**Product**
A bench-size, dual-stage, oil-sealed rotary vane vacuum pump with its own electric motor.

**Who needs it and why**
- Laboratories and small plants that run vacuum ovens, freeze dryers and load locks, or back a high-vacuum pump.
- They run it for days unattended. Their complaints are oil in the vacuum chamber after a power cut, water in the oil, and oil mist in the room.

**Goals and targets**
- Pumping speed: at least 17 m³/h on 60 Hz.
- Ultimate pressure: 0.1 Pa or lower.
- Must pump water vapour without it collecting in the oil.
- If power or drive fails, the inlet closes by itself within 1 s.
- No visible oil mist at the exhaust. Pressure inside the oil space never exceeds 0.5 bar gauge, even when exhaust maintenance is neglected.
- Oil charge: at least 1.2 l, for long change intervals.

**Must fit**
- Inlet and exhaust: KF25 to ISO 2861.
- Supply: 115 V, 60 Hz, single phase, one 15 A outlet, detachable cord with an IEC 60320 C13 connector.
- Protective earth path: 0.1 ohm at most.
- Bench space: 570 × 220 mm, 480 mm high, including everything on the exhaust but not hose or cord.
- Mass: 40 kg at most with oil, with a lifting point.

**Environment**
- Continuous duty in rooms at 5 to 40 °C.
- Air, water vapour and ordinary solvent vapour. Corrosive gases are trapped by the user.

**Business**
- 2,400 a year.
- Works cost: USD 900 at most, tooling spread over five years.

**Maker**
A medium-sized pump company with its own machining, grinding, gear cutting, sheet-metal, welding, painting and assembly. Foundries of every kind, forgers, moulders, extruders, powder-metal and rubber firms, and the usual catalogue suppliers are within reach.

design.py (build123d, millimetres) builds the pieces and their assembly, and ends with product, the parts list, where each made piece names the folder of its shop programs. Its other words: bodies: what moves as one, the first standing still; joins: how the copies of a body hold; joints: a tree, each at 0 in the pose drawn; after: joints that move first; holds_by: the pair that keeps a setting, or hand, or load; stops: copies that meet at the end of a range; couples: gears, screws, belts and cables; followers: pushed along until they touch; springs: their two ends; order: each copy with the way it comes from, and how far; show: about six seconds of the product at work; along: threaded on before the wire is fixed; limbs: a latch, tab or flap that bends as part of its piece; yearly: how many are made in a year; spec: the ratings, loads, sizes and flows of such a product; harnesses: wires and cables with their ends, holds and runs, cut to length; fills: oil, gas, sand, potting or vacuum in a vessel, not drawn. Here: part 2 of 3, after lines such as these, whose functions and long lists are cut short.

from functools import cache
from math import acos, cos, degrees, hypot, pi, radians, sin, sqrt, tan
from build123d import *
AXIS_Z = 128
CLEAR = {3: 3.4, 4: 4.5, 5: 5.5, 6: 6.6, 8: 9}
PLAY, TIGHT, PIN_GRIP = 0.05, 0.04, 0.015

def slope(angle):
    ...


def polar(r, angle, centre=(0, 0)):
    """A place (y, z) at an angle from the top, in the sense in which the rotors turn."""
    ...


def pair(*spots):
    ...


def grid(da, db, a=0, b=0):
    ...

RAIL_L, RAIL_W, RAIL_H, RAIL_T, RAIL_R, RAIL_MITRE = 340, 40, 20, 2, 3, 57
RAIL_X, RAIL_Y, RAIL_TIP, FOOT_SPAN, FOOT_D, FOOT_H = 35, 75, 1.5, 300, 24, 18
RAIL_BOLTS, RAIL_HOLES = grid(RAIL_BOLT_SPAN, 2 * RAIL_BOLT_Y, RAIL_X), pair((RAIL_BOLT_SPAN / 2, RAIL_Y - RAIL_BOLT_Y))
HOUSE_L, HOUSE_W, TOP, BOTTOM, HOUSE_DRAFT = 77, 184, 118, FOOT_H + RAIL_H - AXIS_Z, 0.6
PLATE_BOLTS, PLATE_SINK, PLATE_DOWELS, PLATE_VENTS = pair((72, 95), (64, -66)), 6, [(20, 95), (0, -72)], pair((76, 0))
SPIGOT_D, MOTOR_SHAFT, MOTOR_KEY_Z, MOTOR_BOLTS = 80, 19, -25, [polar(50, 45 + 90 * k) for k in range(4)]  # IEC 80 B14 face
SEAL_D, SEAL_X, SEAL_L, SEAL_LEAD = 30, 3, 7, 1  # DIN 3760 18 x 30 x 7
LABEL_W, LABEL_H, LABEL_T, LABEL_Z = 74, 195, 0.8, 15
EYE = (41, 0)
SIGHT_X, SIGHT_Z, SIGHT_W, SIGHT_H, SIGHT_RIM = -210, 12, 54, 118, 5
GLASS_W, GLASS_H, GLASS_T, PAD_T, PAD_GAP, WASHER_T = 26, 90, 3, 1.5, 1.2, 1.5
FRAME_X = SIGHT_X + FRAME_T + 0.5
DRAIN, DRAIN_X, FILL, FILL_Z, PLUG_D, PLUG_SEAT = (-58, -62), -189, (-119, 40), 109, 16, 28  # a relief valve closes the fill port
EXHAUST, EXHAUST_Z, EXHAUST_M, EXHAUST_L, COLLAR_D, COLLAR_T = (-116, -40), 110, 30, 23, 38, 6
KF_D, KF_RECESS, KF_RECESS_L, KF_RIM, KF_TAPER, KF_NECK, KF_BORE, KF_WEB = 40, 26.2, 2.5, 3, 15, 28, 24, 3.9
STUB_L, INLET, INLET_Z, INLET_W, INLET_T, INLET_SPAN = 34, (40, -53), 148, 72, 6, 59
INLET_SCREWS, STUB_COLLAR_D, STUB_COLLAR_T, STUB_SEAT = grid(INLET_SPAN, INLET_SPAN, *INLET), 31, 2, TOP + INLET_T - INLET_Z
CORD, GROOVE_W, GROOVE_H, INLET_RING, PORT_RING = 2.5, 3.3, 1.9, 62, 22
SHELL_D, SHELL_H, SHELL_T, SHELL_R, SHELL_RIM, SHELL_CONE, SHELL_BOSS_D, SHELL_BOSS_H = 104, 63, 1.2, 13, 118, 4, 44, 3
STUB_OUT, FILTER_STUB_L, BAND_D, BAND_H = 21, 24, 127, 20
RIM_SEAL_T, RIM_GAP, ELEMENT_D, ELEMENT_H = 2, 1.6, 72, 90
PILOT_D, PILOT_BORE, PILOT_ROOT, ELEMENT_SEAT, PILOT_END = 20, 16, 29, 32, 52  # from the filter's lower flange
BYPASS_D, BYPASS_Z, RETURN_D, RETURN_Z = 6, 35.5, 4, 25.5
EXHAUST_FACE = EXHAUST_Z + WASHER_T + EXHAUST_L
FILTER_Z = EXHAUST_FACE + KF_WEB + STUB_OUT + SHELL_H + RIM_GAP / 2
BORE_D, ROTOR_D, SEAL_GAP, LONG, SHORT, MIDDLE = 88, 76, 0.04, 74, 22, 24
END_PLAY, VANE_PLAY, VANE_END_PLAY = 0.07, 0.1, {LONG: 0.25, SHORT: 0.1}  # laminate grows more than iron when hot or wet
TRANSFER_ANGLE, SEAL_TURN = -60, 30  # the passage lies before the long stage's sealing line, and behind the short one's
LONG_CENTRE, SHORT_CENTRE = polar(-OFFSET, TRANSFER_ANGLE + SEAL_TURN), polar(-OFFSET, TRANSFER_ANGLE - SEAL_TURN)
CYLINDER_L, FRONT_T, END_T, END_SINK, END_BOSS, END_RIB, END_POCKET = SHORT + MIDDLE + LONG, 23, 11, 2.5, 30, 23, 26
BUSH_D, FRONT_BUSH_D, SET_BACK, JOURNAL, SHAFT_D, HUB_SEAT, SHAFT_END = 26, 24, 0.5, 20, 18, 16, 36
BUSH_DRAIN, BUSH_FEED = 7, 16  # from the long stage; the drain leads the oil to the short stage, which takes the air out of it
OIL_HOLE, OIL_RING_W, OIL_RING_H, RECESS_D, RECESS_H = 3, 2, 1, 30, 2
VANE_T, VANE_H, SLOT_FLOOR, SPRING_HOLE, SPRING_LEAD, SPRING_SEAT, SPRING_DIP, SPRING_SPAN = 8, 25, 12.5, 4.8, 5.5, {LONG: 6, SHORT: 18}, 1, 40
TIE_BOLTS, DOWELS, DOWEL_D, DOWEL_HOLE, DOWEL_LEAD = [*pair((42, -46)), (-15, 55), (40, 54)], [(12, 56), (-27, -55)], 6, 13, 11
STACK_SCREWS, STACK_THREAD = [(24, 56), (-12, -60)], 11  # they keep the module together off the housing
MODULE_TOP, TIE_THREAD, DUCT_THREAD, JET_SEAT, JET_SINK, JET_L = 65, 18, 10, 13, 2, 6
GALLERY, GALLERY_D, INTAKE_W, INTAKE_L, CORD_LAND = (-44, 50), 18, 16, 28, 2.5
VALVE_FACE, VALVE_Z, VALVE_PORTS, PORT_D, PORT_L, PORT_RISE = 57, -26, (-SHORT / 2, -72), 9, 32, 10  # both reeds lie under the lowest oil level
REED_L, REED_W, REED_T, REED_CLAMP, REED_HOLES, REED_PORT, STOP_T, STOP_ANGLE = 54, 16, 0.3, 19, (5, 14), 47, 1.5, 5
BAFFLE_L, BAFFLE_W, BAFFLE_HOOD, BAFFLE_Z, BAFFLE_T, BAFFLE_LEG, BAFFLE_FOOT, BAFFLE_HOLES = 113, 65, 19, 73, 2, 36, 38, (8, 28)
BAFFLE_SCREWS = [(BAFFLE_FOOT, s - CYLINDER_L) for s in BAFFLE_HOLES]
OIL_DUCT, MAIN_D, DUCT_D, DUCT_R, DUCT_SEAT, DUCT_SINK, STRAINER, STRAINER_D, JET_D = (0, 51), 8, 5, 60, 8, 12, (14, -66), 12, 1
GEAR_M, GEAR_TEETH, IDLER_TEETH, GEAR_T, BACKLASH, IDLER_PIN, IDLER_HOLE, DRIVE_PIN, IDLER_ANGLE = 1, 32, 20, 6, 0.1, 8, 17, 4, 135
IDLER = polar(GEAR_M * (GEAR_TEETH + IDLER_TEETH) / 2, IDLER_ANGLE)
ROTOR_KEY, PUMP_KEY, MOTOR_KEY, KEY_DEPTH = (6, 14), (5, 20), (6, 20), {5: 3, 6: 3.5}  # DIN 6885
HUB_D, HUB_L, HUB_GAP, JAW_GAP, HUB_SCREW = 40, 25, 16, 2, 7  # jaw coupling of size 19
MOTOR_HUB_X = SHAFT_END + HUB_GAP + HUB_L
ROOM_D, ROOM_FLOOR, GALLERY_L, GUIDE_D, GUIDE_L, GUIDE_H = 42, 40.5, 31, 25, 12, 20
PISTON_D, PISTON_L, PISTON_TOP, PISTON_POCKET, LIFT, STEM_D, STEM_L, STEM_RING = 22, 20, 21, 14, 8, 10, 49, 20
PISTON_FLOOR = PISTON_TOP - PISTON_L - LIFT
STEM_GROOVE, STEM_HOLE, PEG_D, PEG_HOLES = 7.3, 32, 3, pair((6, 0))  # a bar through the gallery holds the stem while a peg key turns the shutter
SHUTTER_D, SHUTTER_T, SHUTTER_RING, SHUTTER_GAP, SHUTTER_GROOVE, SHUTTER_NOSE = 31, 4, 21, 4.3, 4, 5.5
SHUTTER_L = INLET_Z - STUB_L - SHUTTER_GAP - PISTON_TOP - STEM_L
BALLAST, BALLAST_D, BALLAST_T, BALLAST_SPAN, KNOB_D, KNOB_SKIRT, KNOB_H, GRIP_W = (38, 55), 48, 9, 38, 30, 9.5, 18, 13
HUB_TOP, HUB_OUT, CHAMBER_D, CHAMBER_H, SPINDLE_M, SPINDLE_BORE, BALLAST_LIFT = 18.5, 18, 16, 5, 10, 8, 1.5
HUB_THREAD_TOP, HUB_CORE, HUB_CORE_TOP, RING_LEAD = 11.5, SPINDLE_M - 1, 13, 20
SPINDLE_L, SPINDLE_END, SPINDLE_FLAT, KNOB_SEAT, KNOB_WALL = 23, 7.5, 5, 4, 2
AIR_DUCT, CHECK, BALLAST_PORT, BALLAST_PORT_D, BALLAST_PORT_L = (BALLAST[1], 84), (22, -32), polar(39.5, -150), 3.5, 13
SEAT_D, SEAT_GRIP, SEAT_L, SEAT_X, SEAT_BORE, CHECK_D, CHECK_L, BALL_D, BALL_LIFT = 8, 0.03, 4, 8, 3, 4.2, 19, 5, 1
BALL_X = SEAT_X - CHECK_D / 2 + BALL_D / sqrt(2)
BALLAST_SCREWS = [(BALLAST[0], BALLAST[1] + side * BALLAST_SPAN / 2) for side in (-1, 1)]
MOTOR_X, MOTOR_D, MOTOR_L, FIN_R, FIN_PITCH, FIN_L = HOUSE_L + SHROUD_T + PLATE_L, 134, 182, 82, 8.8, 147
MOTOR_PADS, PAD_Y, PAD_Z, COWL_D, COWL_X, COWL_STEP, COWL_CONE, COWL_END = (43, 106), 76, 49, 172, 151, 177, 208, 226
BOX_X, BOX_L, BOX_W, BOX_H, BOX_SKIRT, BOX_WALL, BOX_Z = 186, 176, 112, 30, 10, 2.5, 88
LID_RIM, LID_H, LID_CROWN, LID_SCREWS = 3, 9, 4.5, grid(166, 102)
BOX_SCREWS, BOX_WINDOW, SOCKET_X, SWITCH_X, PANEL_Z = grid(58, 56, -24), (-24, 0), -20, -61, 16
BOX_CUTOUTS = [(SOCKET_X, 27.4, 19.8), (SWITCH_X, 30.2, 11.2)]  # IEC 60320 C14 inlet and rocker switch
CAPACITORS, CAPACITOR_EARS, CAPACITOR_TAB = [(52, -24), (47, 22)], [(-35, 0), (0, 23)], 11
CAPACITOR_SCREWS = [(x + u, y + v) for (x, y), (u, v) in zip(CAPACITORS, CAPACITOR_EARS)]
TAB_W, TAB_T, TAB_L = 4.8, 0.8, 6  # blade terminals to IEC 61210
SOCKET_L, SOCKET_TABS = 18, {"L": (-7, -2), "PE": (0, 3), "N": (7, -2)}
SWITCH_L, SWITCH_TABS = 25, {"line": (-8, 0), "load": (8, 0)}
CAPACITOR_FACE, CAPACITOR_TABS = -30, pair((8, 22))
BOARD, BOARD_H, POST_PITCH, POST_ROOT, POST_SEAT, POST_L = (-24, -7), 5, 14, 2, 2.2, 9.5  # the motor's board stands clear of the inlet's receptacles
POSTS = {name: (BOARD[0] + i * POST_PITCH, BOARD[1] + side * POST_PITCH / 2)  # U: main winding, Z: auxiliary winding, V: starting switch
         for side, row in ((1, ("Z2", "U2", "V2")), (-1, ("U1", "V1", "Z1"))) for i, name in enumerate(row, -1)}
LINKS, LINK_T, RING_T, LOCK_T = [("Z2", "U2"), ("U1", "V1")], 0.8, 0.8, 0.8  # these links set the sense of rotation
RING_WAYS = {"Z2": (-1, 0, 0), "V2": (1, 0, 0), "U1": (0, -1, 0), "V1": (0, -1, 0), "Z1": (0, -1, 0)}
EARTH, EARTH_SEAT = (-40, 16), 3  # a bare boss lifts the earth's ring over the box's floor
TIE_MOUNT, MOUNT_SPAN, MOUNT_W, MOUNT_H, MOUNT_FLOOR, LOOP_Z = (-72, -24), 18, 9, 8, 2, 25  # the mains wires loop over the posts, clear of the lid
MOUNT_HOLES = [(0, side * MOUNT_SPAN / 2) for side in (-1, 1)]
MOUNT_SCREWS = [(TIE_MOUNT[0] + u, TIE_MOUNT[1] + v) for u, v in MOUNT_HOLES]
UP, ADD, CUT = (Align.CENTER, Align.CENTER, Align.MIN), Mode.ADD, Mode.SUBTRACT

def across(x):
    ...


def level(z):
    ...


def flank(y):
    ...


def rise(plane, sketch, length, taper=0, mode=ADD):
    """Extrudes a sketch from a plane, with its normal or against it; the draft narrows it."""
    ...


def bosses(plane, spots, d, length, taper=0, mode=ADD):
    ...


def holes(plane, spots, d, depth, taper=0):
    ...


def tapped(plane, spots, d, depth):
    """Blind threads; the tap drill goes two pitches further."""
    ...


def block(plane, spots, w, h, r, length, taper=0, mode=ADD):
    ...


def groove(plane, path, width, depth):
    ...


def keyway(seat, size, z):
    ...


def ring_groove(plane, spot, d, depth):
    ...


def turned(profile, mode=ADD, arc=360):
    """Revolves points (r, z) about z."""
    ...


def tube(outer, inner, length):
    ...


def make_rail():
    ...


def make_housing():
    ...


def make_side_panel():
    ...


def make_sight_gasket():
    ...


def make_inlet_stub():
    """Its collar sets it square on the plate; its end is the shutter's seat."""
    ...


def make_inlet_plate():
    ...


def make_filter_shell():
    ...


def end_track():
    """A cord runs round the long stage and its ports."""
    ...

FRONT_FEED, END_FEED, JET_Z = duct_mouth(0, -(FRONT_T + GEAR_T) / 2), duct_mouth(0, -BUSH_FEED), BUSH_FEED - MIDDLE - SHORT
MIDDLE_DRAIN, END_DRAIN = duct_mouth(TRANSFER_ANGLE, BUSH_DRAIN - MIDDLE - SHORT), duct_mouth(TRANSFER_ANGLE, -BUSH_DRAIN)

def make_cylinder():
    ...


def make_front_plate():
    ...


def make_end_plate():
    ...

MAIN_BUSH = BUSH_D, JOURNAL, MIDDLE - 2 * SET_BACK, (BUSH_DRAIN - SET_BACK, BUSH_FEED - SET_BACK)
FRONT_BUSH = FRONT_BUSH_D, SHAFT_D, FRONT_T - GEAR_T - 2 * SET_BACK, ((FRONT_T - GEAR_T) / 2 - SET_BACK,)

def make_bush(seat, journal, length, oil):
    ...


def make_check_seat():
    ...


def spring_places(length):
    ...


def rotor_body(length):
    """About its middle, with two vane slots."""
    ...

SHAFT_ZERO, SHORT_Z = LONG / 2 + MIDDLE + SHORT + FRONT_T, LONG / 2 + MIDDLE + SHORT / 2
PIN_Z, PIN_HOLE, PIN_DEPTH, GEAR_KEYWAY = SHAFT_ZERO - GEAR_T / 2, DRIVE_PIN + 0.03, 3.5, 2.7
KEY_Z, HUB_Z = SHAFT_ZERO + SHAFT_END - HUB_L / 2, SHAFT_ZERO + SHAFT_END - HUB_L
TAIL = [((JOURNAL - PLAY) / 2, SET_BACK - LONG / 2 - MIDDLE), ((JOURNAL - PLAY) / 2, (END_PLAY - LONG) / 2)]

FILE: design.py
SHAFT = [(d / 2, z) for d, *ends in (
    (JOURNAL - PLAY, (LONG - END_PLAY) / 2, SHORT_Z - SHORT / 2), (SHAFT_D - 0.01, SHORT_Z - SHORT / 2, SHORT_Z + SHORT / 2 - 1),
    (SHAFT_D - PLAY, SHORT_Z + SHORT / 2 - 1, HUB_Z - 3), (HUB_SEAT, HUB_Z, HUB_Z + HUB_L)) for z in ends]  # the cone leads the seal's lip on
DRAIN_RINGS = [side * (LONG / 2 + BUSH_DRAIN) - OIL_HOLE / 2 for side in (-1, 1)]


def make_long_rotor():
    """In one piece with the shaft."""
    springs = [(0, z) for z in spring_places(LONG)]
    with BuildPart() as part:
        turned([(0, TAIL[0][1]), *TAIL, *SHAFT, (0, SHAFT[-1][1])])
        chamfer([part.edges().sort_by(Axis.Z)[k] for k in (0, -1)], 0.5)
        add(rotor_body(LONG))
        for z in DRAIN_RINGS:
            ring_groove(level(z), (0, 0), JOURNAL - 2 * OIL_RING_H, OIL_HOLE)
        holes(across(-SLOT_FLOOR), springs, SPRING_HOLE, 2 * SLOT_FLOOR)
        for side in (-1, 1):
            holes(across(side * SLOT_FLOOR), springs, SPRING_LEAD, -side, 45)
        keyway(SHAFT_D, ROTOR_KEY, SHORT_Z)
        keyway(HUB_SEAT, PUMP_KEY, KEY_Z)
        holes(flank(SHAFT_D / 2), [(0, PIN_Z)], PIN_HOLE, PIN_DEPTH)  # the pin slips in, and the gear keeps it there
    return part.part


ROTOR_KEYWAY = SHAFT_D / 2 + 2.8


def make_short_rotor():
    """It slides on its key, and finds its own place between the faces."""
    with BuildPart() as part:
        add(rotor_body(SHORT))
        Cylinder(SHAFT_D / 2, SHORT, mode=CUT)
        block(level(-SHORT / 2), [(0, ROTOR_KEYWAY / 2)], ROTOR_KEY[0], ROTOR_KEYWAY, 0, SHORT, mode=CUT)
        for side in (-1, 1):
            holes(level(side * SHORT / 2), [(0, 0)], RECESS_D, -side * RECESS_H)
            holes(across(side * SLOT_FLOOR), [(0, 0)], SPRING_HOLE, -side * SPRING_DIP)
    return part.part


def make_vane(length):
    """The centre of its round tip lies on the z axis."""
    t = VANE_T - VANE_PLAY
    with BuildPart() as part:
        with BuildSketch():
            Circle(t / 2)
            Rectangle(VANE_H - t / 2, t, align=(Align.MAX, Align.CENTER))
        extrude(amount=(length - VANE_END_PLAY[length]) / 2, both=True)
        holes(across(t / 2 - VANE_H), [(0, z) for z in spring_places(length)], SPRING_HOLE, SPRING_SEAT[length])
    return part.part


def vane_reach(centre, side):
    """From the shaft's axis to the centre of the tip of a vane that touches its bore."""
    along, off = (Vector(centre).dot(Vector(polar(1, PHASE + a))) for a in (-90, 0))
    return side * along + sqrt(((BORE_D - VANE_T + VANE_PLAY) / 2 - 0.01) ** 2 - off**2)


PHASE, SEAT_BACK = TRANSFER_ANGLE - SEAL_TURN, {length: VANE_H - (VANE_T - VANE_PLAY) / 2 - seat for length, seat in SPRING_SEAT.items()}
VANE_SPRING_L = round(vane_reach(LONG_CENTRE, 1) + vane_reach(LONG_CENTRE, -1) - 2 * SEAT_BACK[LONG], 2)
SHORT_SPRING_L = round(vane_reach(SHORT_CENTRE, 1) - SEAT_BACK[SHORT] - SLOT_FLOOR + SPRING_DIP, 2)


def gear(teeth):
    """Involute teeth of 20 degrees, one of them on +x."""
    pitch, base = GEAR_M * teeth / 2, GEAR_M * teeth / 2 * cos(radians(20))
    involute = lambda r: tan(acos(min(base / r, 1))) - acos(min(base / r, 1))
    half = lambda r: degrees((pi * GEAR_M / 2 - BACKLASH) / (2 * pitch) + involute(pitch) - involute(r))
    radii = [pitch + GEAR_M * f for f in (-1.25, -0.6, 0, 0.5, 1)]
    with BuildPart() as part:
        with BuildSketch():
            with BuildLine():
                for a in (360 * k / teeth - 90 for k in range(teeth)):
                    rising, falling = [polar(r, a - half(r)) for r in radii], [polar(r, a + half(r)) for r in radii[::-1]]
                    Spline(rising)
                    RadiusArc(rising[-1], falling[0], -radii[-1])
                    Spline(falling)
                    RadiusArc(falling[-1], polar(radii[0], a + 360 / teeth - half(radii[0])), -radii[0])
            make_face()
        extrude(amount=GEAR_T - PLAY)
    return part.part


def make_oil_gear():
    with BuildPart() as part:
        add(gear(GEAR_TEETH))
        holes(level(0), [(0, 0)], SHAFT_D, GEAR_T)
        block(level(0), [(SHAFT_D / 2, 0)], 2 * GEAR_KEYWAY, DRIVE_PIN + PLAY, 0, GEAR_T, mode=CUT)
    return part.part


def make_idler_gear():
    with BuildPart() as part:
        add(gear(IDLER_TEETH))
        holes(level(0), [(0, 0)], IDLER_PIN + 0.03, GEAR_T)
    return part.part


def reed_blank(length=REED_L):
    with BuildSketch() as sketch:
        with Locations((length / 2, 0)):
            RectangleRounded(length, REED_W, 4)
        with Locations(*[(s, 0) for s in REED_HOLES]):
            Circle(CLEAR[4] / 2, mode=CUT)
    return sketch.sketch


def make_reed():
    with BuildPart() as part:
        extrude(reed_blank(), REED_T)
    return part.part


def bent(blank, line, angle, t, radius):
    """Folds a flat blank up about a line across x, which lies in the middle of the bend."""
    half = radians(angle) * (radius + 0.38 * t) / 2
    hinge = Axis((line - half, 0, t + radius), (0, -1, 0))
    with BuildPart() as part:
        flat = extrude(blank, t, mode=Mode.PRIVATE)
        add(flat.split(across(line - half), Keep.BOTTOM))
        revolve(part.faces().sort_by(Axis.X)[-1], hinge, angle)
        add(flat.split(across(line + half), Keep.TOP).moved(Pos(-2 * half)).rotate(hinge, angle))
    return part.part


def make_reed_stop():
    return bent(reed_blank(), REED_CLAMP + 2, STOP_ANGLE, STOP_T, STOP_T)


BAFFLE_BEND = pi / 4 * 1.38 * BAFFLE_T - BAFFLE_T


def baffle_leg():
    """The roof lies over the oil jet toward -x; the leg is folded from it, with its inner face on x = 0."""
    holes_at = BAFFLE_Z - BAFFLE_FOOT + 2 * BAFFLE_BEND - BAFFLE_T
    with BuildSketch() as sketch:
        with Locations((-BAFFLE_W, 0)):
            RectangleRounded(BAFFLE_W + holes_at + 8, BAFFLE_LEG, 4, align=Align.MIN)
        with Locations(*[(holes_at, s) for s in BAFFLE_HOLES]):
            Circle(CLEAR[4] / 2, mode=CUT)
    return sketch.sketch


def baffle_roof():
    """Beside the leg it runs on as a hood over the reeds."""
    with BuildSketch() as sketch:
        with Locations((-BAFFLE_W, 0)):
            RectangleRounded(BAFFLE_W + BAFFLE_HOOD, BAFFLE_L, 4, align=Align.MIN)
        with Locations((-3 * BAFFLE_T, 0)):
            Rectangle(BAFFLE_W, BAFFLE_LEG + 3, align=Align.MIN, mode=CUT)
    return sketch.sketch


def make_baffle():
    with BuildPart() as part:
        extrude(baffle_roof(), BAFFLE_T)
        add(bent(baffle_leg(), BAFFLE_BEND, 90, BAFFLE_T, BAFFLE_T))
    return part.part


# ---- Anti-suckback valve
def make_valve_guide():
    r, bore = (GUIDE_D + TIGHT) / 2, STEM_D / 2
    with BuildPart() as part:
        turned([(bore + 0.5, 0), (r - 0.5, 0), (r, 0.5), (r, GUIDE_L), (8, GUIDE_L), (8, GUIDE_H), (bore, GUIDE_H), (bore, 1)])
    return part.part


def make_piston():
    r, stem = (PISTON_D - PLAY) / 2, (STEM_D - PLAY) / 2
    with BuildPart() as part:
        turned([(0, -PISTON_L), (r - 0.8, -PISTON_L), (r, 0.8 - PISTON_L), (r, 0), (stem, 0), (stem, STEM_L - 0.5), (stem - 0.5, STEM_L), (0, STEM_L)])
        add(Pos(0, 0, STEM_RING - 1) * tube(STEM_D + 1, STEM_GROOVE, 2), mode=CUT)
        holes(flank(STEM_D), [(0, STEM_HOLE)], PEG_D, 2 * STEM_D)
        holes(level(-PISTON_L), [(0, 0)], 13, PISTON_POCKET)
        tapped(level(STEM_L), [(0, 0)], 6, -11)
    return part.part


def make_shutter():
    nose, under, lip, top = SHUTTER_RING / 2, SHUTTER_L - SHUTTER_T, SHUTTER_L + SHUTTER_GROOVE, SHUTTER_L + SHUTTER_NOSE
    with BuildPart() as part:
        turned([(0, -9), (2.3, -9), (3, -8.3), (3, -2), (2.3, -2), (2.3, 0), (STEM_D / 2, 0), (STEM_D / 2, under), (SHUTTER_D / 2, under),
            (SHUTTER_D / 2, SHUTTER_L), (nose, SHUTTER_L), (nose, lip), (nose + 0.6, lip), (nose + 0.6, top - 0.5), (nose, top), (0, top)])
        holes(level(top), PEG_HOLES, PEG_D, -4)
    return part.part


# ---- Gas ballast valve
RING_CONE = [(HUB_CORE / 2, HUB_CORE_TOP), (SPINDLE_BORE / 2, HUB_CORE_TOP + (HUB_CORE - SPINDLE_BORE) / 2 / slope(RING_LEAD))]


def make_ballast_body():
    """The spindle's ring passes the thread's crests untouched, and a cone leads it into the bore."""
    r = BALLAST_D / 2
    with BuildPart() as part:
        turned([(CHAMBER_D / 2, 0), (r, 0), (r, BALLAST_T - 0.5), (r - 0.5, BALLAST_T), (HUB_OUT / 2, BALLAST_T), (HUB_OUT / 2, HUB_TOP),
                (SPINDLE_BORE / 2, HUB_TOP), *RING_CONE[::-1], (HUB_CORE / 2, HUB_THREAD_TOP), (SPINDLE_M / 2, HUB_THREAD_TOP), (SPINDLE_M / 2, CHAMBER_H),
                (CHAMBER_D / 2, CHAMBER_H)])
        holes(level(0), pair((BALLAST_SPAN / 2, 0)), CLEAR[4], BALLAST_T)
        holes(level(BALLAST_T), pair((BALLAST_SPAN / 2, 0)), 7.5, -4.2)
        holes(flank(r), [(0, CHAMBER_H / 2)], 2.2, r)  # meters the air
    return part.part


NOSE_D, NOSE_L, LIP_D, LIP_L, HEAD_TOP, THREAD_TOP, SPINDLE_RING = 7, 1.6, 7.5, 0.5, CHAMBER_H - BALLAST_LIFT, CHAMBER_H + 4.5, 15.5


def make_ballast_spindle():
    m, r, head = SPINDLE_M / 2, SPINDLE_BORE / 2 - PLAY, CHAMBER_D / 2 - 1.5
    with BuildPart() as part:
        turned([(0, 0), (LIP_D / 2, 0), (LIP_D / 2, LIP_L), (NOSE_D / 2, LIP_L), (NOSE_D / 2, NOSE_L), (head, NOSE_L), (head, HEAD_TOP),
                (m - 0.7, HEAD_TOP), (m - 0.7, HEAD_TOP + 2), (m, HEAD_TOP + 2), (m, THREAD_TOP - 0.55),
                (r, THREAD_TOP), (r, SPINDLE_L - KNOB_SEAT), (SPINDLE_END / 2, SPINDLE_L - KNOB_SEAT), (SPINDLE_END / 2, SPINDLE_L), (0, SPINDLE_L)])
        add(Pos(0, 0, SPINDLE_RING - 1) * tube(SPINDLE_M, SPINDLE_BORE - 2.4, 2), mode=CUT)
        block(level(SPINDLE_L), [(0, side * (SPINDLE_FLAT + 4) / 2) for side in (-1, 1)], 12, 4, 0, -KNOB_SEAT, mode=CUT)
        tapped(level(SPINDLE_L), [(0, 0)], 3, -5.5)
    return part.part


KNOB_Z = BALLAST_T + 0.5


def make_ballast_knob():
    seat, roof = SPINDLE_L - KNOB_Z, KNOB_SKIRT + 2
    with BuildPart() as part:
        bosses(level(0), [(0, 0)], KNOB_D, roof, 2)
        block(level(roof), [(0, 0)], KNOB_D - 3, GRIP_W, 5, KNOB_H - roof, 6)
        fillet(part.faces().sort_by(Axis.Z)[-1].edges(), 1)
        holes(level(0), [(0, 0)], KNOB_D - 2 * KNOB_WALL, KNOB_SKIRT, 2)
        fillet(part.edges(Select.LAST).sort_by(Axis.Z)[-1], 0.8)
        block(level(KNOB_SKIRT), pair((8.5, 0)), 4, 7, 1.5, KNOB_H - KNOB_WALL - KNOB_SKIRT, 2, CUT)
        with BuildSketch(level(KNOB_SKIRT)):
            Circle(SPINDLE_END / 2 + 0.1)
            Rectangle(KNOB_D, SPINDLE_FLAT + 0.2, mode=Mode.INTERSECT)
        extrude(amount=seat - KNOB_SKIRT, taper=0.6, mode=CUT)
        holes(level(KNOB_H), [(0, 0)], 7, seat + KNOB_WALL - KNOB_H, 3)
        holes(level(0), [(0, 0)], CLEAR[3], KNOB_H)
    return part.part


# ---- Electrical box; the underside of its floor lies on z = 0
def make_box():
    with BuildPart() as between_skirts:
        block(level(-BOX_SKIRT), [(0, 0)], BOX_L + 10, BOX_W - 6.5, 0, BOX_SKIRT, 1.5)
        fillet(between_skirts.edges().filter_by(Axis.X).group_by(Axis.Z)[-1], BOX_WALL / 2)
    with BuildPart() as part:
        block(level(BOX_H), [(0, 0)], BOX_L, BOX_W, 4, -BOX_H - BOX_SKIRT, 1.5)
        with BuildSketch(mode=Mode.PRIVATE) as room:
            RectangleRounded(BOX_L - 2 * BOX_WALL, BOX_W - 2 * BOX_WALL, 2)
            with Locations(*LID_SCREWS):
                Circle(4, mode=CUT)
        rise(level(BOX_H), room.sketch, BOX_WALL - BOX_H, 1.5, CUT)
        fillet(part.faces().filter_by(Plane.XY).sort_by(Axis.Z)[1].edges(), 1)
        add(between_skirts.part, mode=CUT)
        holes(level(BOX_H), LID_SCREWS, 3.4, BOX_WALL - BOX_H, 0.6)
        holes(level(0), BOX_SCREWS, CLEAR[5], BOX_WALL)
        block(level(0), [BOX_WINDOW], 48, 44, 4, BOX_WALL, mode=CUT)
        bosses(level(BOX_WALL), CAPACITOR_SCREWS + MOUNT_SCREWS, 8, CAPACITOR_TAB, 1.5)
        fillet(part.edges(Select.LAST).group_by(Axis.Z)[0], BOX_WALL / 2)
        for spots, size in ((MOUNT_SCREWS, (MOUNT_W + 5, 1.5)), ([TIE_MOUNT], (1.5, MOUNT_SPAN + MOUNT_W + 5))):  # ribs locate the tie bridge
            block(level(BOX_WALL), spots, *size, 0, CAPACITOR_TAB + MOUNT_FLOOR, 0.6)
        block(level(BOX_WALL + CAPACITOR_TAB + MOUNT_FLOOR), [TIE_MOUNT], MOUNT_W + 1.6, MOUNT_SPAN + MOUNT_W + 1.6, 0, -MOUNT_FLOOR, 15, CUT)
        holes(level(BOX_WALL + CAPACITOR_TAB), CAPACITOR_SCREWS + MOUNT_SCREWS, 3.3, -CAPACITOR_TAB, 0.6)
        for x, w, h in BOX_CUTOUTS:
            block(flank(BOX_W / 2), [(x, PANEL_Z)], w, h, 0, 5, mode=CUT)
    return part.part


def make_lid():
    """It lies on the box's rim with z = 0."""
    length, width, top = BOX_L + 2 * LID_RIM, BOX_W + 2 * LID_RIM, LID_H - 2
    with BuildPart() as part:
        block(level(-2), [(0, 0)], length, width, 4, LID_H, 2)
        with BuildSketch(level(top)):
            RectangleRounded(length - 12, width - 12, 3)
            with Locations(*LID_SCREWS):
                RectangleRounded(20, 20, 5, mode=CUT)
        extrude(amount=LID_CROWN, taper=12)
        block(level(top + LID_CROWN), pair(*[(length / 2 - 6, y) for y in (-27, -9, 9, 27)]), 5, 12, 0, -LID_CROWN, 8, CUT)
        block(level(-2), [(0, 0)], BOX_L + 0.8, BOX_W + 0.8, 4, LID_H - BOX_WALL, 2, CUT)
        fillet(part.edges(Select.LAST).group_by(Axis.Z)[-1], 1)
        bosses(level(top - 1), LID_SCREWS, 8, 1 - top, 2)
        with BuildSketch(level(top - BOX_WALL)):
            RectangleRounded(length - 21, width - 16, 3)
            with Locations(*LID_SCREWS):
                RectangleRounded(24, 24, 7, mode=CUT)
        extrude(amount=LID_CROWN, taper=12, mode=CUT)
        holes(level(top), LID_SCREWS, CLEAR[4] + 0.2, -top, 1)
    return part.part


# ---- Bought parts
def screw(d, length, kind="cap"):
    head = {3: 5.5, 4: 7, 5: 8.5, 6: 10, 8: 13}[d] / 2
    top = {"cap": [(d / 2, 0), (head, 0), (head, 0.9 * d), (head - 0.1 * d, d), (0, d)],
        "pan": [(d / 2, 0), (d, 0), (d, 0.35 * d), (0.85 * d, 0.62 * d), (0.55 * d, 0.77 * d), (0, 0.77 * d)],
           "sunk": [(d / 2, -0.62 * d), (1.12 * d, 0), (0, 0)], "set": [(d / 2, 0), (0, 0)]}[kind]
    with BuildPart() as part:
        turned([(0, -length), (0.4 * d, -length), (d / 2, 0.1 * d - length), *top])
        with BuildSketch(level(top[-1][1])):
            if kind == "pan":
                Rectangle(d, 0.2 * d)
                Rectangle(0.2 * d, d)
            else:
                RegularPolygon(d * (0.4 if kind == "cap" else 0.3), 6, major_radius=False)
        extrude(amount=-d / 2, mode=CUT)
    return part.part


def lock_nut():
    with BuildPart() as part:
        with BuildSketch():
            RegularPolygon(5, 6, major_radius=False)
        extrude(amount=5.2)
        bosses(level(5.2), [(0, 0)], 9.4, 1.8, 21)
        holes(level(0), [(0, 0)], 6, 7)
    return part.part


def bleed_jet():
    """When the pump stops, it lets the oil's pressure off the piston, and then air into the chambers."""
    with BuildPart() as part:
        turned([(JET_D / 2, -JET_L), (3.3, -JET_L), (4, 0.7 - JET_L), (4, 0), (6, 0), (6, 3), (JET_D / 2, 3)])
        with BuildSketch(level(3)):
            RegularPolygon(2, 6, major_radius=False)
        extrude(amount=-4, mode=CUT)
    return part.part


def wing_nut():
    with BuildPart() as part:
        bosses(level(0), [(0, 0)], 10, 6.5, 8)
        with BuildSketch(Plane.XZ):
            Polygon((3, 1), (12.5, 8), (12.5, 13), (8, 13), (3, 6), align=None)
            mirror(about=Plane.YZ)
        extrude(amount=1, both=True)
        holes(level(0), [(0, 0)], 5, 13)
    return part.part


def pin(d, length):
    return Cylinder(d / 2, length, align=UP)


def o_ring(bore, cord):
    return Torus((bore + cord) / 2, cord / 2)


def cord(track):
    with BuildPart() as part:
        with BuildSketch(Plane(track @ 0, z_dir=track % 0)):
            Circle(CORD / 2)
        sweep(path=track)
    return part.part


def key(seat, size):
    """It lies in the keyway of a shaft on the z axis."""
    with BuildPart() as part:
        block(flank(seat / 2 - KEY_DEPTH[size[0]]), [(0, 0)], *size, size[0] / 2, -size[0])
    return part.part


def plug():
    with BuildPart() as part:
        turned([(0, -12), (7, -12), (8, -11), (8, 0), (10.5, 0), (10.5, 3), (0, 3)])
        with BuildSketch(level(3)):
            RegularPolygon(4, 6, major_radius=False)
        extrude(amount=-7.5, mode=CUT)
    return part.part


def relief_valve():
    """Shown shut; its cap turns the jet down."""
    with BuildPart() as part:
        turned([(5, -12), (7, -12), (8, -11), (8, 1), (5, 1)])
        hexagon(22, 9)
        turned([(0, 8), (7, 8), (7, 17), (9.5, 17), (9.5, 11), (10.5, 11), (10.5, 20), (0, 20)])
        holes(flank(8), [(0, 13.5)], 6, 16)
        holes(across(-8), [(0, 13.5)], 6, 16)
    return part.part


def foot():
    with BuildPart() as part:
        bosses(level(0), [(0, 0)], FOOT_D, -FOOT_H, 4)
        fillet(part.edges().sort_by(Axis.Z)[0], 3)
        bosses(level(0), [(0, 0)], 6, 12)
    return part.part


def eye_bolt():
    with BuildPart() as part:
        turned([(0, -13), (4, -13), (4, 0), (10, 0), (10, 3), (7, 6), (0, 6)])
        with Locations((0, 0, 18.5)):
            Torus(14, 4, rotation=(90, 0, 0))
    return part.part


def glass():
    with BuildPart() as part:
        block(level(0), [(0, 0)], GLASS_W, GLASS_H, GLASS_W / 2, GLASS_T)
    return part.part


def gauze(z, d):
    """Stands for wire gauze."""
    bosses(level(z), [(0, 0)], d, 0.5)
    block(level(z), [(3 * i, 3 * j) for i in range(-4, 5) for j in range(-4, 5) if hypot(3 * i, 3 * j) < d / 2 - 1.8], 2.4, 2.4, 0, 0.5, mode=CUT)


def strainer():
    with BuildPart() as part:
        with BuildSketch():
            RegularPolygon(7, 6, major_radius=False)
        extrude(amount=-6)
        bosses(level(0), [(0, 0)], STRAINER_D, 9)
        holes(level(-6), [(0, 0)], 9.5, 15)
        gauze(-6, STRAINER_D)
    return part.part


def centring_ring(screen=False):
    with BuildPart() as part:
        add(Pos(0, 0, -KF_WEB / 2 - 2) * tube(26, KF_BORE, KF_WEB + 4))
        add(Pos(0, 0, -KF_WEB / 2) * tube(29, KF_BORE, KF_WEB))
        add(o_ring(28, 5), mode=CUT)
        if screen:
            gauze(0, 26)
    return part.part


CLAMP_BOLT, CLAMP_LUG = 35, 9


def clamp_jaw(side):
    """Half of a hinged KF clamp; the half on +y carries the link and the swing bolt."""
    half = lambda d: KF_RIM + KF_WEB / 2 - 0.02 + (KF_D - d) / 2 * slope(KF_TAPER)
    upper = [(22.5, half(45)), (16, half(32)), (16, 7.6), (24, 7.6), (26, 6.6)]
    with BuildPart() as part:
        turned(upper + [(r, -z) for r, z in upper[::-1]])
        block(level(-8), [(0, side * -14)], 60, 30, 0, 16, mode=CUT)
        block(level(-6.5), [(32.5, side * (CLAMP_LUG - 3.5))], 17, 7, 2, 13)
        block(level(-6.5), [(-29, side * 5.5)], 11, 8, 3, 13)
        block(level(-2.7), pair((CLAMP_BOLT, 0)), 17, 30, 0, 5.4, mode=CUT)
        bosses(level(-7.3), [(-30.5, side * 5.5)], 4, 14.6)
        if side > 0:
            block(level(-2), [(-30.5, 0)], 7, 18, 3.5, 4)
            groove(level(-2), [(-30.5, -5.5), (-30.5, -12)], 4.1, 4)  # the link's eye
            bosses(level(-7.3), [(CLAMP_BOLT, 5.5)], 4, 14.6)
            bosses(level(-2), [(CLAMP_BOLT, 5.5)], 9, 4)
            bosses(flank(4), [(CLAMP_BOLT, 0)], 5, 24)
    return part.part


BAND_BOLT, BAND_LOOP, BAND_T = 70, 17, 0.8


def band_clamp():
    """A strap on three V segments, with a T bolt and its bail."""
    r, half = BAND_D / 2, lambda r: RIM_GAP / 2 + SHELL_T - 0.02 + (SHELL_RIM / 2 - r) * slope(20)
    upper = [(r - 2.5, half(r - 2.5)), (55, half(55)), (55, 9), (55 + BAND_T, 9), (55 + BAND_T, half(55) + 0.6), (r - 0.5, 1.6)]
    with BuildPart() as part:
        turned(upper + [(u, -z) for u, z in upper[::-1]])
        with PolarLocations(r, 3):
            Box(20, 9, BAND_H, mode=CUT)
        add(Pos(0, 0, -BAND_H / 2) * tube(BAND_D, BAND_D - 2 * BAND_T, BAND_H))
        for angle in range(20, 360, 40):  # three spot welds on each segment
            holes(Plane.YZ.rotated((0, 0, angle)).offset(r), [(0, 0)], 3.5, -0.3, 60)
        block(level(-BAND_H), [(r, 0)], 20, 14, 0, 2 * BAND_H, mode=CUT)
        with BuildSketch(level(-BAND_H / 2)):
            with Locations((BAND_BOLT - 1, BAND_LOOP)):
                Circle(7.5)
                Circle(7.5 - BAND_T, mode=CUT)
            SlotCenterPoint((61.5, 30.5), (50, 38), BAND_T)
            mirror(about=Plane.XZ)
        extrude(amount=BAND_H)
        block(level(-BAND_H / 2 - BAND_T), [(BAND_BOLT + 3, -7)], 15, 32, 6, BAND_H + 2 * BAND_T)
        block(level(-BAND_H / 2), [(BAND_BOLT + 3 - BAND_T, 0)], 15, 19, 0, BAND_H, mode=CUT)
        bosses(level(-BAND_H / 2 - 3.5), [(BAND_BOLT, -BAND_LOOP)], 6, BAND_H + 7)
        bosses(flank(-BAND_LOOP), [(BAND_BOLT, 0)], 6, -62)
        bosses(flank(BAND_LOOP), [(BAND_BOLT, 0)], 10, -11)
    return part.part


def element():
    """Its spring presses the gasket on its foot onto the inlet's shoulder, until 0.25 bar lifts it."""
    r, bore = ELEMENT_D / 2, PILOT_D / 2 + 0.3
    with BuildPart() as part:
        turned([(bore, 0), (r, 0), (r, ELEMENT_H), (14, ELEMENT_H), (14, ELEMENT_H + 3), (0, ELEMENT_H + 3), (0, ELEMENT_H - 3), (r - 12, ELEMENT_H - 3),
            (r - 12, 8), (bore, 8)])
    return part.part


def duckbill():
    r = RETURN_D / 2 + 0.1
    with BuildPart() as part:
        turned([(1.2, -2.4), (r, -2.4), (r, 0), (3, 0), (3, 0.8), (1.8, 0.8), (0.6, 5), (0, 5), (0, 4.5), (1.2, 0.8)])
    return part.part


def shaft_seal():
    with BuildPart() as part:
        turned([(SEAL_D / 2, 0), (SEAL_D / 2, SEAL_L), (10, SEAL_L), (SHAFT_D / 2 - 0.1, 2), (10.5, 1), (11.5, SEAL_L - 1.5), (13.5, SEAL_L - 1.5), (13.5, 0)])
    return part.part


def jaws(start, count, low, inner=10):
    high = HUB_L + HUB_GAP - JAW_GAP
    for k in range(count):
        with BuildSketch(Plane.XZ.rotated((0, 0, start + 360 * k / count - 15))) as sketch:
            Polygon((inner, low), (HUB_D / 2, low), (HUB_D / 2, high), (inner, high), align=None)
        revolve(sketch.sketch, Axis.Z, 30)


def key_top(seat, size):
    return seat / 2 + size[0] - KEY_DEPTH[size[0]]


def hub(bore, size):
    with BuildPart() as part:
        add(tube(HUB_D, bore, HUB_L))
        jaws(0, 3, HUB_L)
        block(level(0), [(0, bore / 2)], size[0], 2 * (key_top(bore, size) + 0.3) - bore, 0, HUB_L, mode=CUT)
        holes(flank(HUB_D / 2), [(0, HUB_SCREW)], 5, HUB_D / 2)
    return part.part


def spider():
    with BuildPart() as part:
        add(Pos(0, 0, HUB_L + JAW_GAP) * tube(19.8, 10, HUB_GAP - 2 * JAW_GAP))
        jaws(30, 6, HUB_L + JAW_GAP, 9)
        bosses(level(HUB_L + 0.5), [polar(15, 120 * k) for k in range(3)], 3, HUB_GAP - 1)  # pips keep it between the hubs
    return part.part

def motor():
    """IEC 80; z runs from the flange's face to the fan."""
    r, fins = MOTOR_D / 2, [k * FIN_PITCH for k in range(-5, 6)]
    pads, rivets = [(v, z) for v in (-PAD_Z, PAD_Z) for z in MOTOR_PADS], [(0, 41), (0, 116)]
    with BuildPart() as part:
        turned([(10.03, -3), (SPIGOT_D / 2 - 0.02, -3), (SPIGOT_D / 2 - 0.02, 0), (60, 0), (60, 10), (r, 14), (r, MOTOR_L - 14), (26, MOTOR_L),
            (10.03, MOTOR_L)])
        tapped(level(0), MOTOR_BOLTS, 6, 11)
        for angle in (60, 120, 240, 300):
            bosses(cowl_lug(angle).offset(-1.16), [(0, 0)], 11, -20)
        for angle in COWL_SCREWS:
            holes(cowl_lug(angle), [(0, 0)], 4, -10)
        with BuildSketch(level(16)):
            for u in fins:
                with Locations((0, u)):
                    Rectangle(2 * min(FIN_R, sqrt(84**2 - u**2)), 2.4)
            for u in fins[1:-1]:
                with Locations((u, 0)):
                    Rectangle(2.4, 2 * sqrt((FIN_R - 3) ** 2 - u**2))
            with PolarLocations(r + 2, 4, 45):
                SlotOverall(16, 9)
            Circle(r - 1, mode=CUT)
        extrude(amount=FIN_L - 8)
        block(flank(-70), pads, 17, 16, 2, -140)
        block(across(-PAD_Y + 1), pads, 19, 16, 2, 2 * PAD_Y - 2)
        for side in (-1, 1):
            bosses(across(side * (PAD_Y - 1)), pads, 12, side)
            holes(across(side * PAD_Y), pads, 6.8, -side * 12)
            block(across(side * r), rivets, 5, 9, 2.5, side * (FIN_R + 0.5 - r))
            holes(across(side * (FIN_R + 0.5)), rivets, 2.5, -side * 5)
        block(MOTOR_TOP, [BOX_WINDOW], 76, 72, 5, -34)
        tapped(MOTOR_TOP, BOX_SCREWS, 5, -11)
        bosses(MOTOR_TOP, [EARTH], 10, EARTH_SEAT)
        tapped(MOTOR_TOP.offset(EARTH_SEAT), [EARTH], 4, -9)
    return part.part


def cowl_lug(angle):
    return Plane((*polar(COWL_D / 2, angle), COWL_X + 8), z_dir=(*polar(1, angle), 0))


def fan_cowl():
    r = COWL_D / 2
    outside = [(r, COWL_X), (r, COWL_STEP), (r - 2.5, COWL_STEP + 3), (r - 2.5, COWL_CONE), (MOTOR_D / 2, COWL_END), (0, COWL_END)]
    with BuildPart() as part:
        turned(outside + [(max(u - 1, 0), z - (z > COWL_CONE)) for u, z in outside[::-1]])
        for angle in COWL_SCREWS:
            holes(cowl_lug(angle), [(0, 0)], CLEAR[4], -2)
        block(level(COWL_END), [(11 * i, 11 * j) for i in range(-5, 6) for j in range(-5, 6) if hypot(i, j) < 5.2], 8, 8, 0, -1, mode=CUT)
    return part.part


MOTOR_TOP = Plane((0, BOX_Z, BOX_X - MOTOR_X), x_dir=(0, 0, 1), z_dir=(0, 1, 0))
COWL_SCREWS = 120, 240


def motor_shaft():
    with BuildPart() as part:
        turned([(0, -40), (MOTOR_SHAFT / 2, -40), (MOTOR_SHAFT / 2, -4), (10, -4), (10, MOTOR_L + 3), (18, MOTOR_L + 3), (62, MOTOR_L + 1),
            (62, MOTOR_L + 3), (16, MOTOR_L + 8), (16, MOTOR_L + 26), (0, MOTOR_L + 26)])
        with Locations((0, 0, MOTOR_L + 14)):
            with PolarLocations(44, 9):
                Box(48, 2, 24)
        keyway(MOTOR_SHAFT, MOTOR_KEY, MOTOR_KEY_Z)
    return part.part


def panel_unit(w, h, depth, tabs):
    """A snap-in body with its bezel on z = 0 and blade terminals behind."""
    block(level(0), [(0, 0)], w + 3, h + 2.5, 1, 2)
    block(level(0), [(0, 0)], w, h, 0, -depth)
    block(level(-BOX_WALL - 0.1), [(0, 0)], w + 1.4, 6, 0, -3, 11)
    block(level(-depth), tabs.values(), TAB_T, TAB_W, 0, -TAB_L)


def mains_inlet():
    with BuildPart() as part:
        panel_unit(27.2, 19.6, SOCKET_L, SOCKET_TABS)
        block(level(2), [(0, 0)], 24, 16, 3, -17, mode=CUT)
        block(level(-15), SOCKET_TABS.values(), 2, 4, 0, 13)
    return part.part


def switch():
    with BuildPart() as part:
        panel_unit(30, 11, SWITCH_L, SWITCH_TABS)
        with BuildSketch(Plane.XZ):
            Polygon((-12, 2), (12, 2), (12, 6), (0, 3.5), (-12, 2.5), align=None)
        extrude(amount=4.5, both=True)
    return part.part


def terminal_board():
    with BuildPart() as part:
        block(level(0), [BOARD], 3 * POST_PITCH, 2 * POST_PITCH, 2, BOARD_H)
        holes(level(BOARD_H), POSTS.values(), 4, -POST_ROOT)
    return part.part


def hexagon(across_flats, height):
    with BuildSketch() as sketch:
        RegularPolygon(across_flats / 2, 6, major_radius=False)
    extrude(sketch.sketch, height)


def terminal_post():
    with BuildPart() as part:
        hexagon(7, POST_SEAT)
        bosses(level(-POST_ROOT), [(0, 0)], 4, POST_ROOT + POST_L)
    return part.part


def terminal_link():
    with BuildPart() as part:
        block(level(0), [(0, 0)], POST_PITCH + 8, 8, 4, LINK_T)
        holes(level(0), pair((POST_PITCH / 2, 0)), CLEAR[4], LINK_T)
    return part.part


def tie_mount():
    """The wires lie along y on its bridge, clear of the screws' heads."""
    with BuildPart() as part:
        block(level(0), [(0, 0)], MOUNT_W, MOUNT_SPAN + MOUNT_W, MOUNT_W / 2, MOUNT_FLOOR)
        block(level(0), [(0, 0)], 5, 9, 0, MOUNT_H)
        block(level(0), [(0, 0)], MOUNT_W, 5, 0, MOUNT_H - MOUNT_FLOOR, mode=CUT)
        holes(level(0), MOUNT_HOLES, CLEAR[4], MOUNT_FLOOR)
    return part.part


def post_nut():
    with BuildPart() as part:
        hexagon(7, 3.2)
        holes(level(0), [(0, 0)], 4, 3.2)
    return part.part


def capacitor_ends(ear):
    block(level(CAPACITOR_TAB), [ear], 16 if ear[0] else 10, 10 if ear[0] else 14, 2, 2)
    holes(level(CAPACITOR_TAB), [ear], CLEAR[4], 2)
    block(across(CAPACITOR_FACE + 1), CAPACITOR_TABS, TAB_W, TAB_T, 0, -TAB_L - 1)


def run_capacitor():
    with BuildPart() as part:
        block(level(0), [(0, 0)], 58, 44, 2, 30)
        capacitor_ends(CAPACITOR_EARS[0])
    return part.part


def start_capacitor():
    with BuildPart() as part:
        bosses(across(-30), [(0, 17.8)], 34, 60)
        bosses(across(-5), [(0, 17.8)], 35.6, 10)
        capacitor_ends(CAPACITOR_EARS[1])
    return part.part


# ---- Places
def at(x=0, y=0, z=0):
    return Pos(x, y, z + AXIS_Z)


def along(x, spot=(0, 0), way=1):
    """A piece's z along the shaft: toward the motor, or away from it."""
    return at(x, *spot) * Plane(origin=(0, 0, 0), x_dir=(0, way, 0), z_dir=(way, 0, 0)).location


def spot_of(place, *point):
    return [round(v, 3) for v in (place * Pos(*point)).position]


CYLINDER, BACK_X, PHASED, FLIP = along(-FRONT_T), -FRONT_T - CYLINDER_L, Rot(0, 0, PHASE), Rot(180, 0, 0)
STAGES = [(LONG, LONG_CENTRE, along(BACK_X + LONG / 2) * PHASED), (SHORT, SHORT_CENTRE, along(-FRONT_T - SHORT / 2) * PHASED)]
VANES = [rotor * Rot(0, 0, 90 - 90 * side) * Pos(vane_reach(centre, side), 0) for _, centre, rotor in STAGES for side in (1, -1)]
ROTOR, FRONT_PLATE, END_PLATE = STAGES[0][2], along(0), along(BACK_X)
VANE_SPRINGS = [ROTOR * Pos(SEAT_BACK[LONG] - vane_reach(LONG_CENTRE, -1), 0, z) * Rot(0, 90, 0) for z in spring_places(LONG)]
SHORT_SPRINGS = [STAGES[1][2] * Rot(0, side * 90, 0) * Pos(0, 0, SLOT_FLOOR - SPRING_DIP) for side in (1, -1)]
DUCT_PLUGS = [p * mouth.location for p, mouth in ((CYLINDER, MIDDLE_DRAIN), (END_PLATE, END_DRAIN), (END_PLATE, END_FEED), (FRONT_PLATE, FRONT_FEED))]
IDLER_PHASE = IDLER_ANGLE + 270 + (180 + (IDLER_ANGLE + 90 - PHASE) * GEAR_TEETH) / IDLER_TEETH
PUMP_HUB, MOTOR_HUB = along(SHAFT_END - HUB_L) * PHASED, along(MOTOR_HUB_X) * PHASED * Rot(0, 180, 0)
VALVE_SIDE = Plane((0, VALVE_FACE, AXIS_Z), x_dir=(1, 0, 0), z_dir=(0, 1, 0)).location
REEDS = [VALVE_SIDE * Pos(x - REED_PORT - FRONT_T, -VALVE_Z) for x in VALVE_PORTS]
BAFFLE = Plane((BACK_X, VALVE_FACE, AXIS_Z + BAFFLE_Z), x_dir=(0, 1, 0), z_dir=(0, 0, -1)).location
SIGHT, PLUGS = along(FRAME_X, (0, SIGHT_Z), -1), [at(*FILL, FILL_Z), along(DRAIN_X, DRAIN, -1)]
STACK, PISTON, KNOB = at(*EXHAUST), at(*INLET, PISTON_TOP), at(*BALLAST, TOP)
KF_JOINTS = [at(*INLET, INLET_Z + KF_WEB / 2) * Rot(0, 0, 191), STACK * Pos(0, 0, EXHAUST_FACE + KF_WEB / 2) * Rot(0, 0, -70)]
FILTER = STACK * Pos(0, 0, FILTER_Z) * Rot(0, 0, 172)
SHELLS = [FILTER * Rot(flip, 0, 0) * Pos(0, 0, -SHELL_H - RIM_GAP / 2) for flip in (0, 180)]
FILTER_ENDS = [p * Pos(0, 0, -STUB_OUT) * FLIP for p in SHELLS]
RETURN_VALVE = FILTER_ENDS[0] * Pos(KF_BORE / 2 - 0.4, 0, -RETURN_Z) * Rot(0, -90, 0)
FILTER_SPRING_L, CHECK_SEAT = 2 * SHELL_H - SHELL_T + RIM_GAP + STUB_OUT - ELEMENT_SEAT - ELEMENT_H, BALL_X + sqrt(BALL_D**2 - 3.2**2) / 2
BOX = at(BOX_X, 0, BOX_Z)
BOX_WALL_OUT = BOX * Pos(0, BOX_W / 2 - (BOX_H - PANEL_Z) * slope(1.5), PANEL_Z) * Rot(-91.5, 0, 0)
POST_PLACES = {name: BOX * Pos(*spot, BOARD_H) for name, spot in POSTS.items()}
RING_PLACES = {name: p * Pos(0, 0, POST_SEAT + LINK_T * any(name in link for link in LINKS)) for name, p in POST_PLACES.items()}
POST_WASHERS = [p * Pos(0, 0, RING_T * (name in RING_WAYS)) for name, p in RING_PLACES.items()]
EARTH_RING, MOUNT = BOX * Pos(*EARTH, EARTH_SEAT + LOCK_T), BOX * Pos(*TIE_MOUNT, BOX_WALL + CAPACITOR_TAB)
FEET = [Pos(x, y, FOOT_H) for x, y in grid(FOOT_SPAN, 2 * RAIL_Y, RAIL_X)]

if __name__ == "__main__":
    bush, shell, rail, pad = make_bush(*MAIN_BUSH), make_filter_shell(), make_rail(), make_sight_gasket()
    assembly = Compound(children=[
        *[Pos(RAIL_X, y, FOOT_H) * Rot(0, 0, 180 * (y > 0)) * rail for y in (-RAIL_Y, RAIL_Y)],  # Rail
        *[p * foot() for p in FEET],  # Foot
        *[p * Pos(0, 0, RAIL_T) * tube(12, 6.4, 1.6) for p in FEET],  # Foot washer
        *[p * Pos(0, 0, RAIL_T + 1.6) * lock_nut() for p in FEET],  # Foot nut
        *[Pos(x, y, FOOT_H + RAIL_H - RAIL_T) * FLIP * screw(6, 12) for x, y in RAIL_BOLTS],  # Rail screw
        at() * make_housing(),  # Housing-1
        at(HOUSE_L / 2, -HOUSE_W / 2 + HOUSE_L / 2 * slope(HOUSE_DRAFT), LABEL_Z) * Rot(0, 0, -HOUSE_DRAFT) * Rot(90, 0, 0) * make_side_panel(),  # Side panel-1
        at(*EYE, TOP) * Rot(0, 0, -20) * eye_bolt(),  # Eye bolt-1
        along(SEAL_X) * shaft_seal(),  # Shaft seal-1
        CYLINDER * make_cylinder(),  # Cylinder-1
        FRONT_PLATE * make_front_plate(),  # Front plate-1
        END_PLATE * make_end_plate(),  # End plate-1
        *[p * Pos(0, 0, SET_BACK) * bush for p in (along(BACK_X + LONG), along(BACK_X, way=-1))],  # Bush
        along(SET_BACK - FRONT_T) * make_bush(*FRONT_BUSH),  # Front bush-1
        *[p * screw(6, 6, "set") for p in DUCT_PLUGS],  # Duct plug
        END_PLATE * Pos(0, 0, -GROOVE_H / 2) * cord(end_track()),  # End ring-1
        *[along(x + way * END_T, s, way) * screw(6, 20) for x, way in ((BACK_X, -1), (-FRONT_T, 1)) for s in STACK_SCREWS],  # Stack screw
        *[along(-FRONT_T - 12, s) * pin(DOWEL_D, 45) for s in DOWELS],  # Long dowel
        *[along(x, s) * pin(DOWEL_D, 24) for x, spots in ((BACK_X - 12, DOWELS), (HOUSE_L - 12, PLATE_DOWELS)) for s in spots],  # Dowel
        *[along(BACK_X - END_T, s, -1) * screw(8, 170) for s in TIE_BOLTS],  # Tie bolt
        at(JET_Z - FRONT_T, 0, MODULE_TOP - JET_SINK) * bleed_jet(),  # Bleed jet-1
        ROTOR * make_long_rotor(),  # Long rotor-1
        STAGES[1][2] * make_short_rotor(),  # Short rotor-1
        STAGES[1][2] * key(SHAFT_D, ROTOR_KEY),  # Rotor key-1
        *[p * make_vane(LONG) for p in VANES[:2]],  # Long vane
        *[p * make_vane(SHORT) for p in VANES[2:]],  # Short vane
        *[p * tube(4.5, 3.5, VANE_SPRING_L) for p in VANE_SPRINGS],  # Vane spring
        *[p * Pos(0, 0, VANE_SPRING_L) * FLIP * pin(3, 45) for p in VANE_SPRINGS],  # Spring guide
        *[p * tube(4.5, 3.7, SHORT_SPRING_L) for p in SHORT_SPRINGS],  # Short vane spring
        along(PLAY / 2 - GEAR_T) * PHASED * Rot(0, 0, 90) * make_oil_gear(),  # Oil gear-1
        along(PLAY / 2 - GEAR_T, IDLER) * Rot(0, 0, IDLER_PHASE) * make_idler_gear(),  # Idler gear-1
        along(-16.2, IDLER) * pin(IDLER_PIN, 16),  # Idler pin-1
        ROTOR * Pos(0, SHAFT_D / 2 - PIN_DEPTH, PIN_Z) * Rot(-90, 0, 0) * pin(DRIVE_PIN, 6),  # Drive pin-1
        along(-FRONT_T, STRAINER) * strainer(),  # Strainer-1
        *[along(x, GALLERY) * o_ring(PORT_RING, CORD) for x in (GROOVE_H / 2, -FRONT_T - GROOVE_H / 2)],  # Port ring
        *[p * make_reed() for p in REEDS],  # Reed
        *[p * Pos(0, 0, REED_T) * make_reed_stop() for p in REEDS],  # Reed stop
        *[p * Pos(s, 0, REED_T + STOP_T) * screw(4, 8) for p in REEDS for s in REED_HOLES],  # Valve screw
        BAFFLE * make_baffle(),  # Baffle-1
        *[VALVE_SIDE * Pos(x - FRONT_T, -z, BAFFLE_T) * screw(4, 8) for z, x in BAFFLE_SCREWS],  # Valve screw
        at(-BALL_X, *CHECK) * Sphere(BALL_D / 2),  # Check ball-1
        along(-CHECK_L, CHECK) * tube(3.8, 3.2, CHECK_L - CHECK_SEAT),  # Check spring-1
        along(SEAT_L - SEAT_X, CHECK, -1) * make_check_seat(),  # Check seat-1
        at(*INLET, PISTON_FLOOR) * tube(12, 9.6, PISTON_POCKET + LIFT),  # Piston spring-1
        PISTON * make_piston(),  # Piston-1
        PISTON * Pos(0, 0, STEM_RING) * o_ring(7.1, 1.6),  # Stem ring-1
        at(*INLET, ROOM_FLOOR - GUIDE_L) * make_valve_guide(),  # Valve guide-1
        PISTON * Pos(0, 0, STEM_L) * make_shutter(),  # Shutter-1
        at(*INLET, INLET_Z - STUB_L - SHUTTER_GAP / 2) * o_ring(SHUTTER_RING, 5),  # Shutter ring-1
        at(*INLET, TOP - GROOVE_H / 2) * o_ring(INLET_RING, CORD),  # Inlet ring-1
        at(*INLET, TOP) * make_inlet_plate(),  # Inlet plate-1
        at(*INLET, INLET_Z) * make_inlet_stub(),  # Inlet stub-1
        *[at(*s, TOP + INLET_T) * screw(5, 14) for s in INLET_SCREWS],  # Inlet screw
        KF_JOINTS[0] * centring_ring(True),  # Screen ring-1
        KF_JOINTS[1] * centring_ring(),  # Centring ring-1
        *[p * o_ring(28, 5) for p in KF_JOINTS],  # KF seal
        *[p * clamp_jaw(1) for p in KF_JOINTS],  # Clamp jaw
        *[p * clamp_jaw(-1) for p in KF_JOINTS],  # Clamp swing jaw
        *[p * Pos(CLAMP_BOLT, -CLAMP_LUG) * Rot(90, 0, turn) * wing_nut() for p, turn in zip(KF_JOINTS, (55, 90))],  # Wing nut
        KNOB * Rot(0, 0, -90) * make_ballast_body(),  # Ballast body-1
        *[at(*s, TOP + BALLAST_T - 4.2) * screw(4, 12) for s in BALLAST_SCREWS],  # Ballast screw
        KNOB * Rot(0, 0, -20) * make_ballast_spindle(),  # Ballast spindle-1
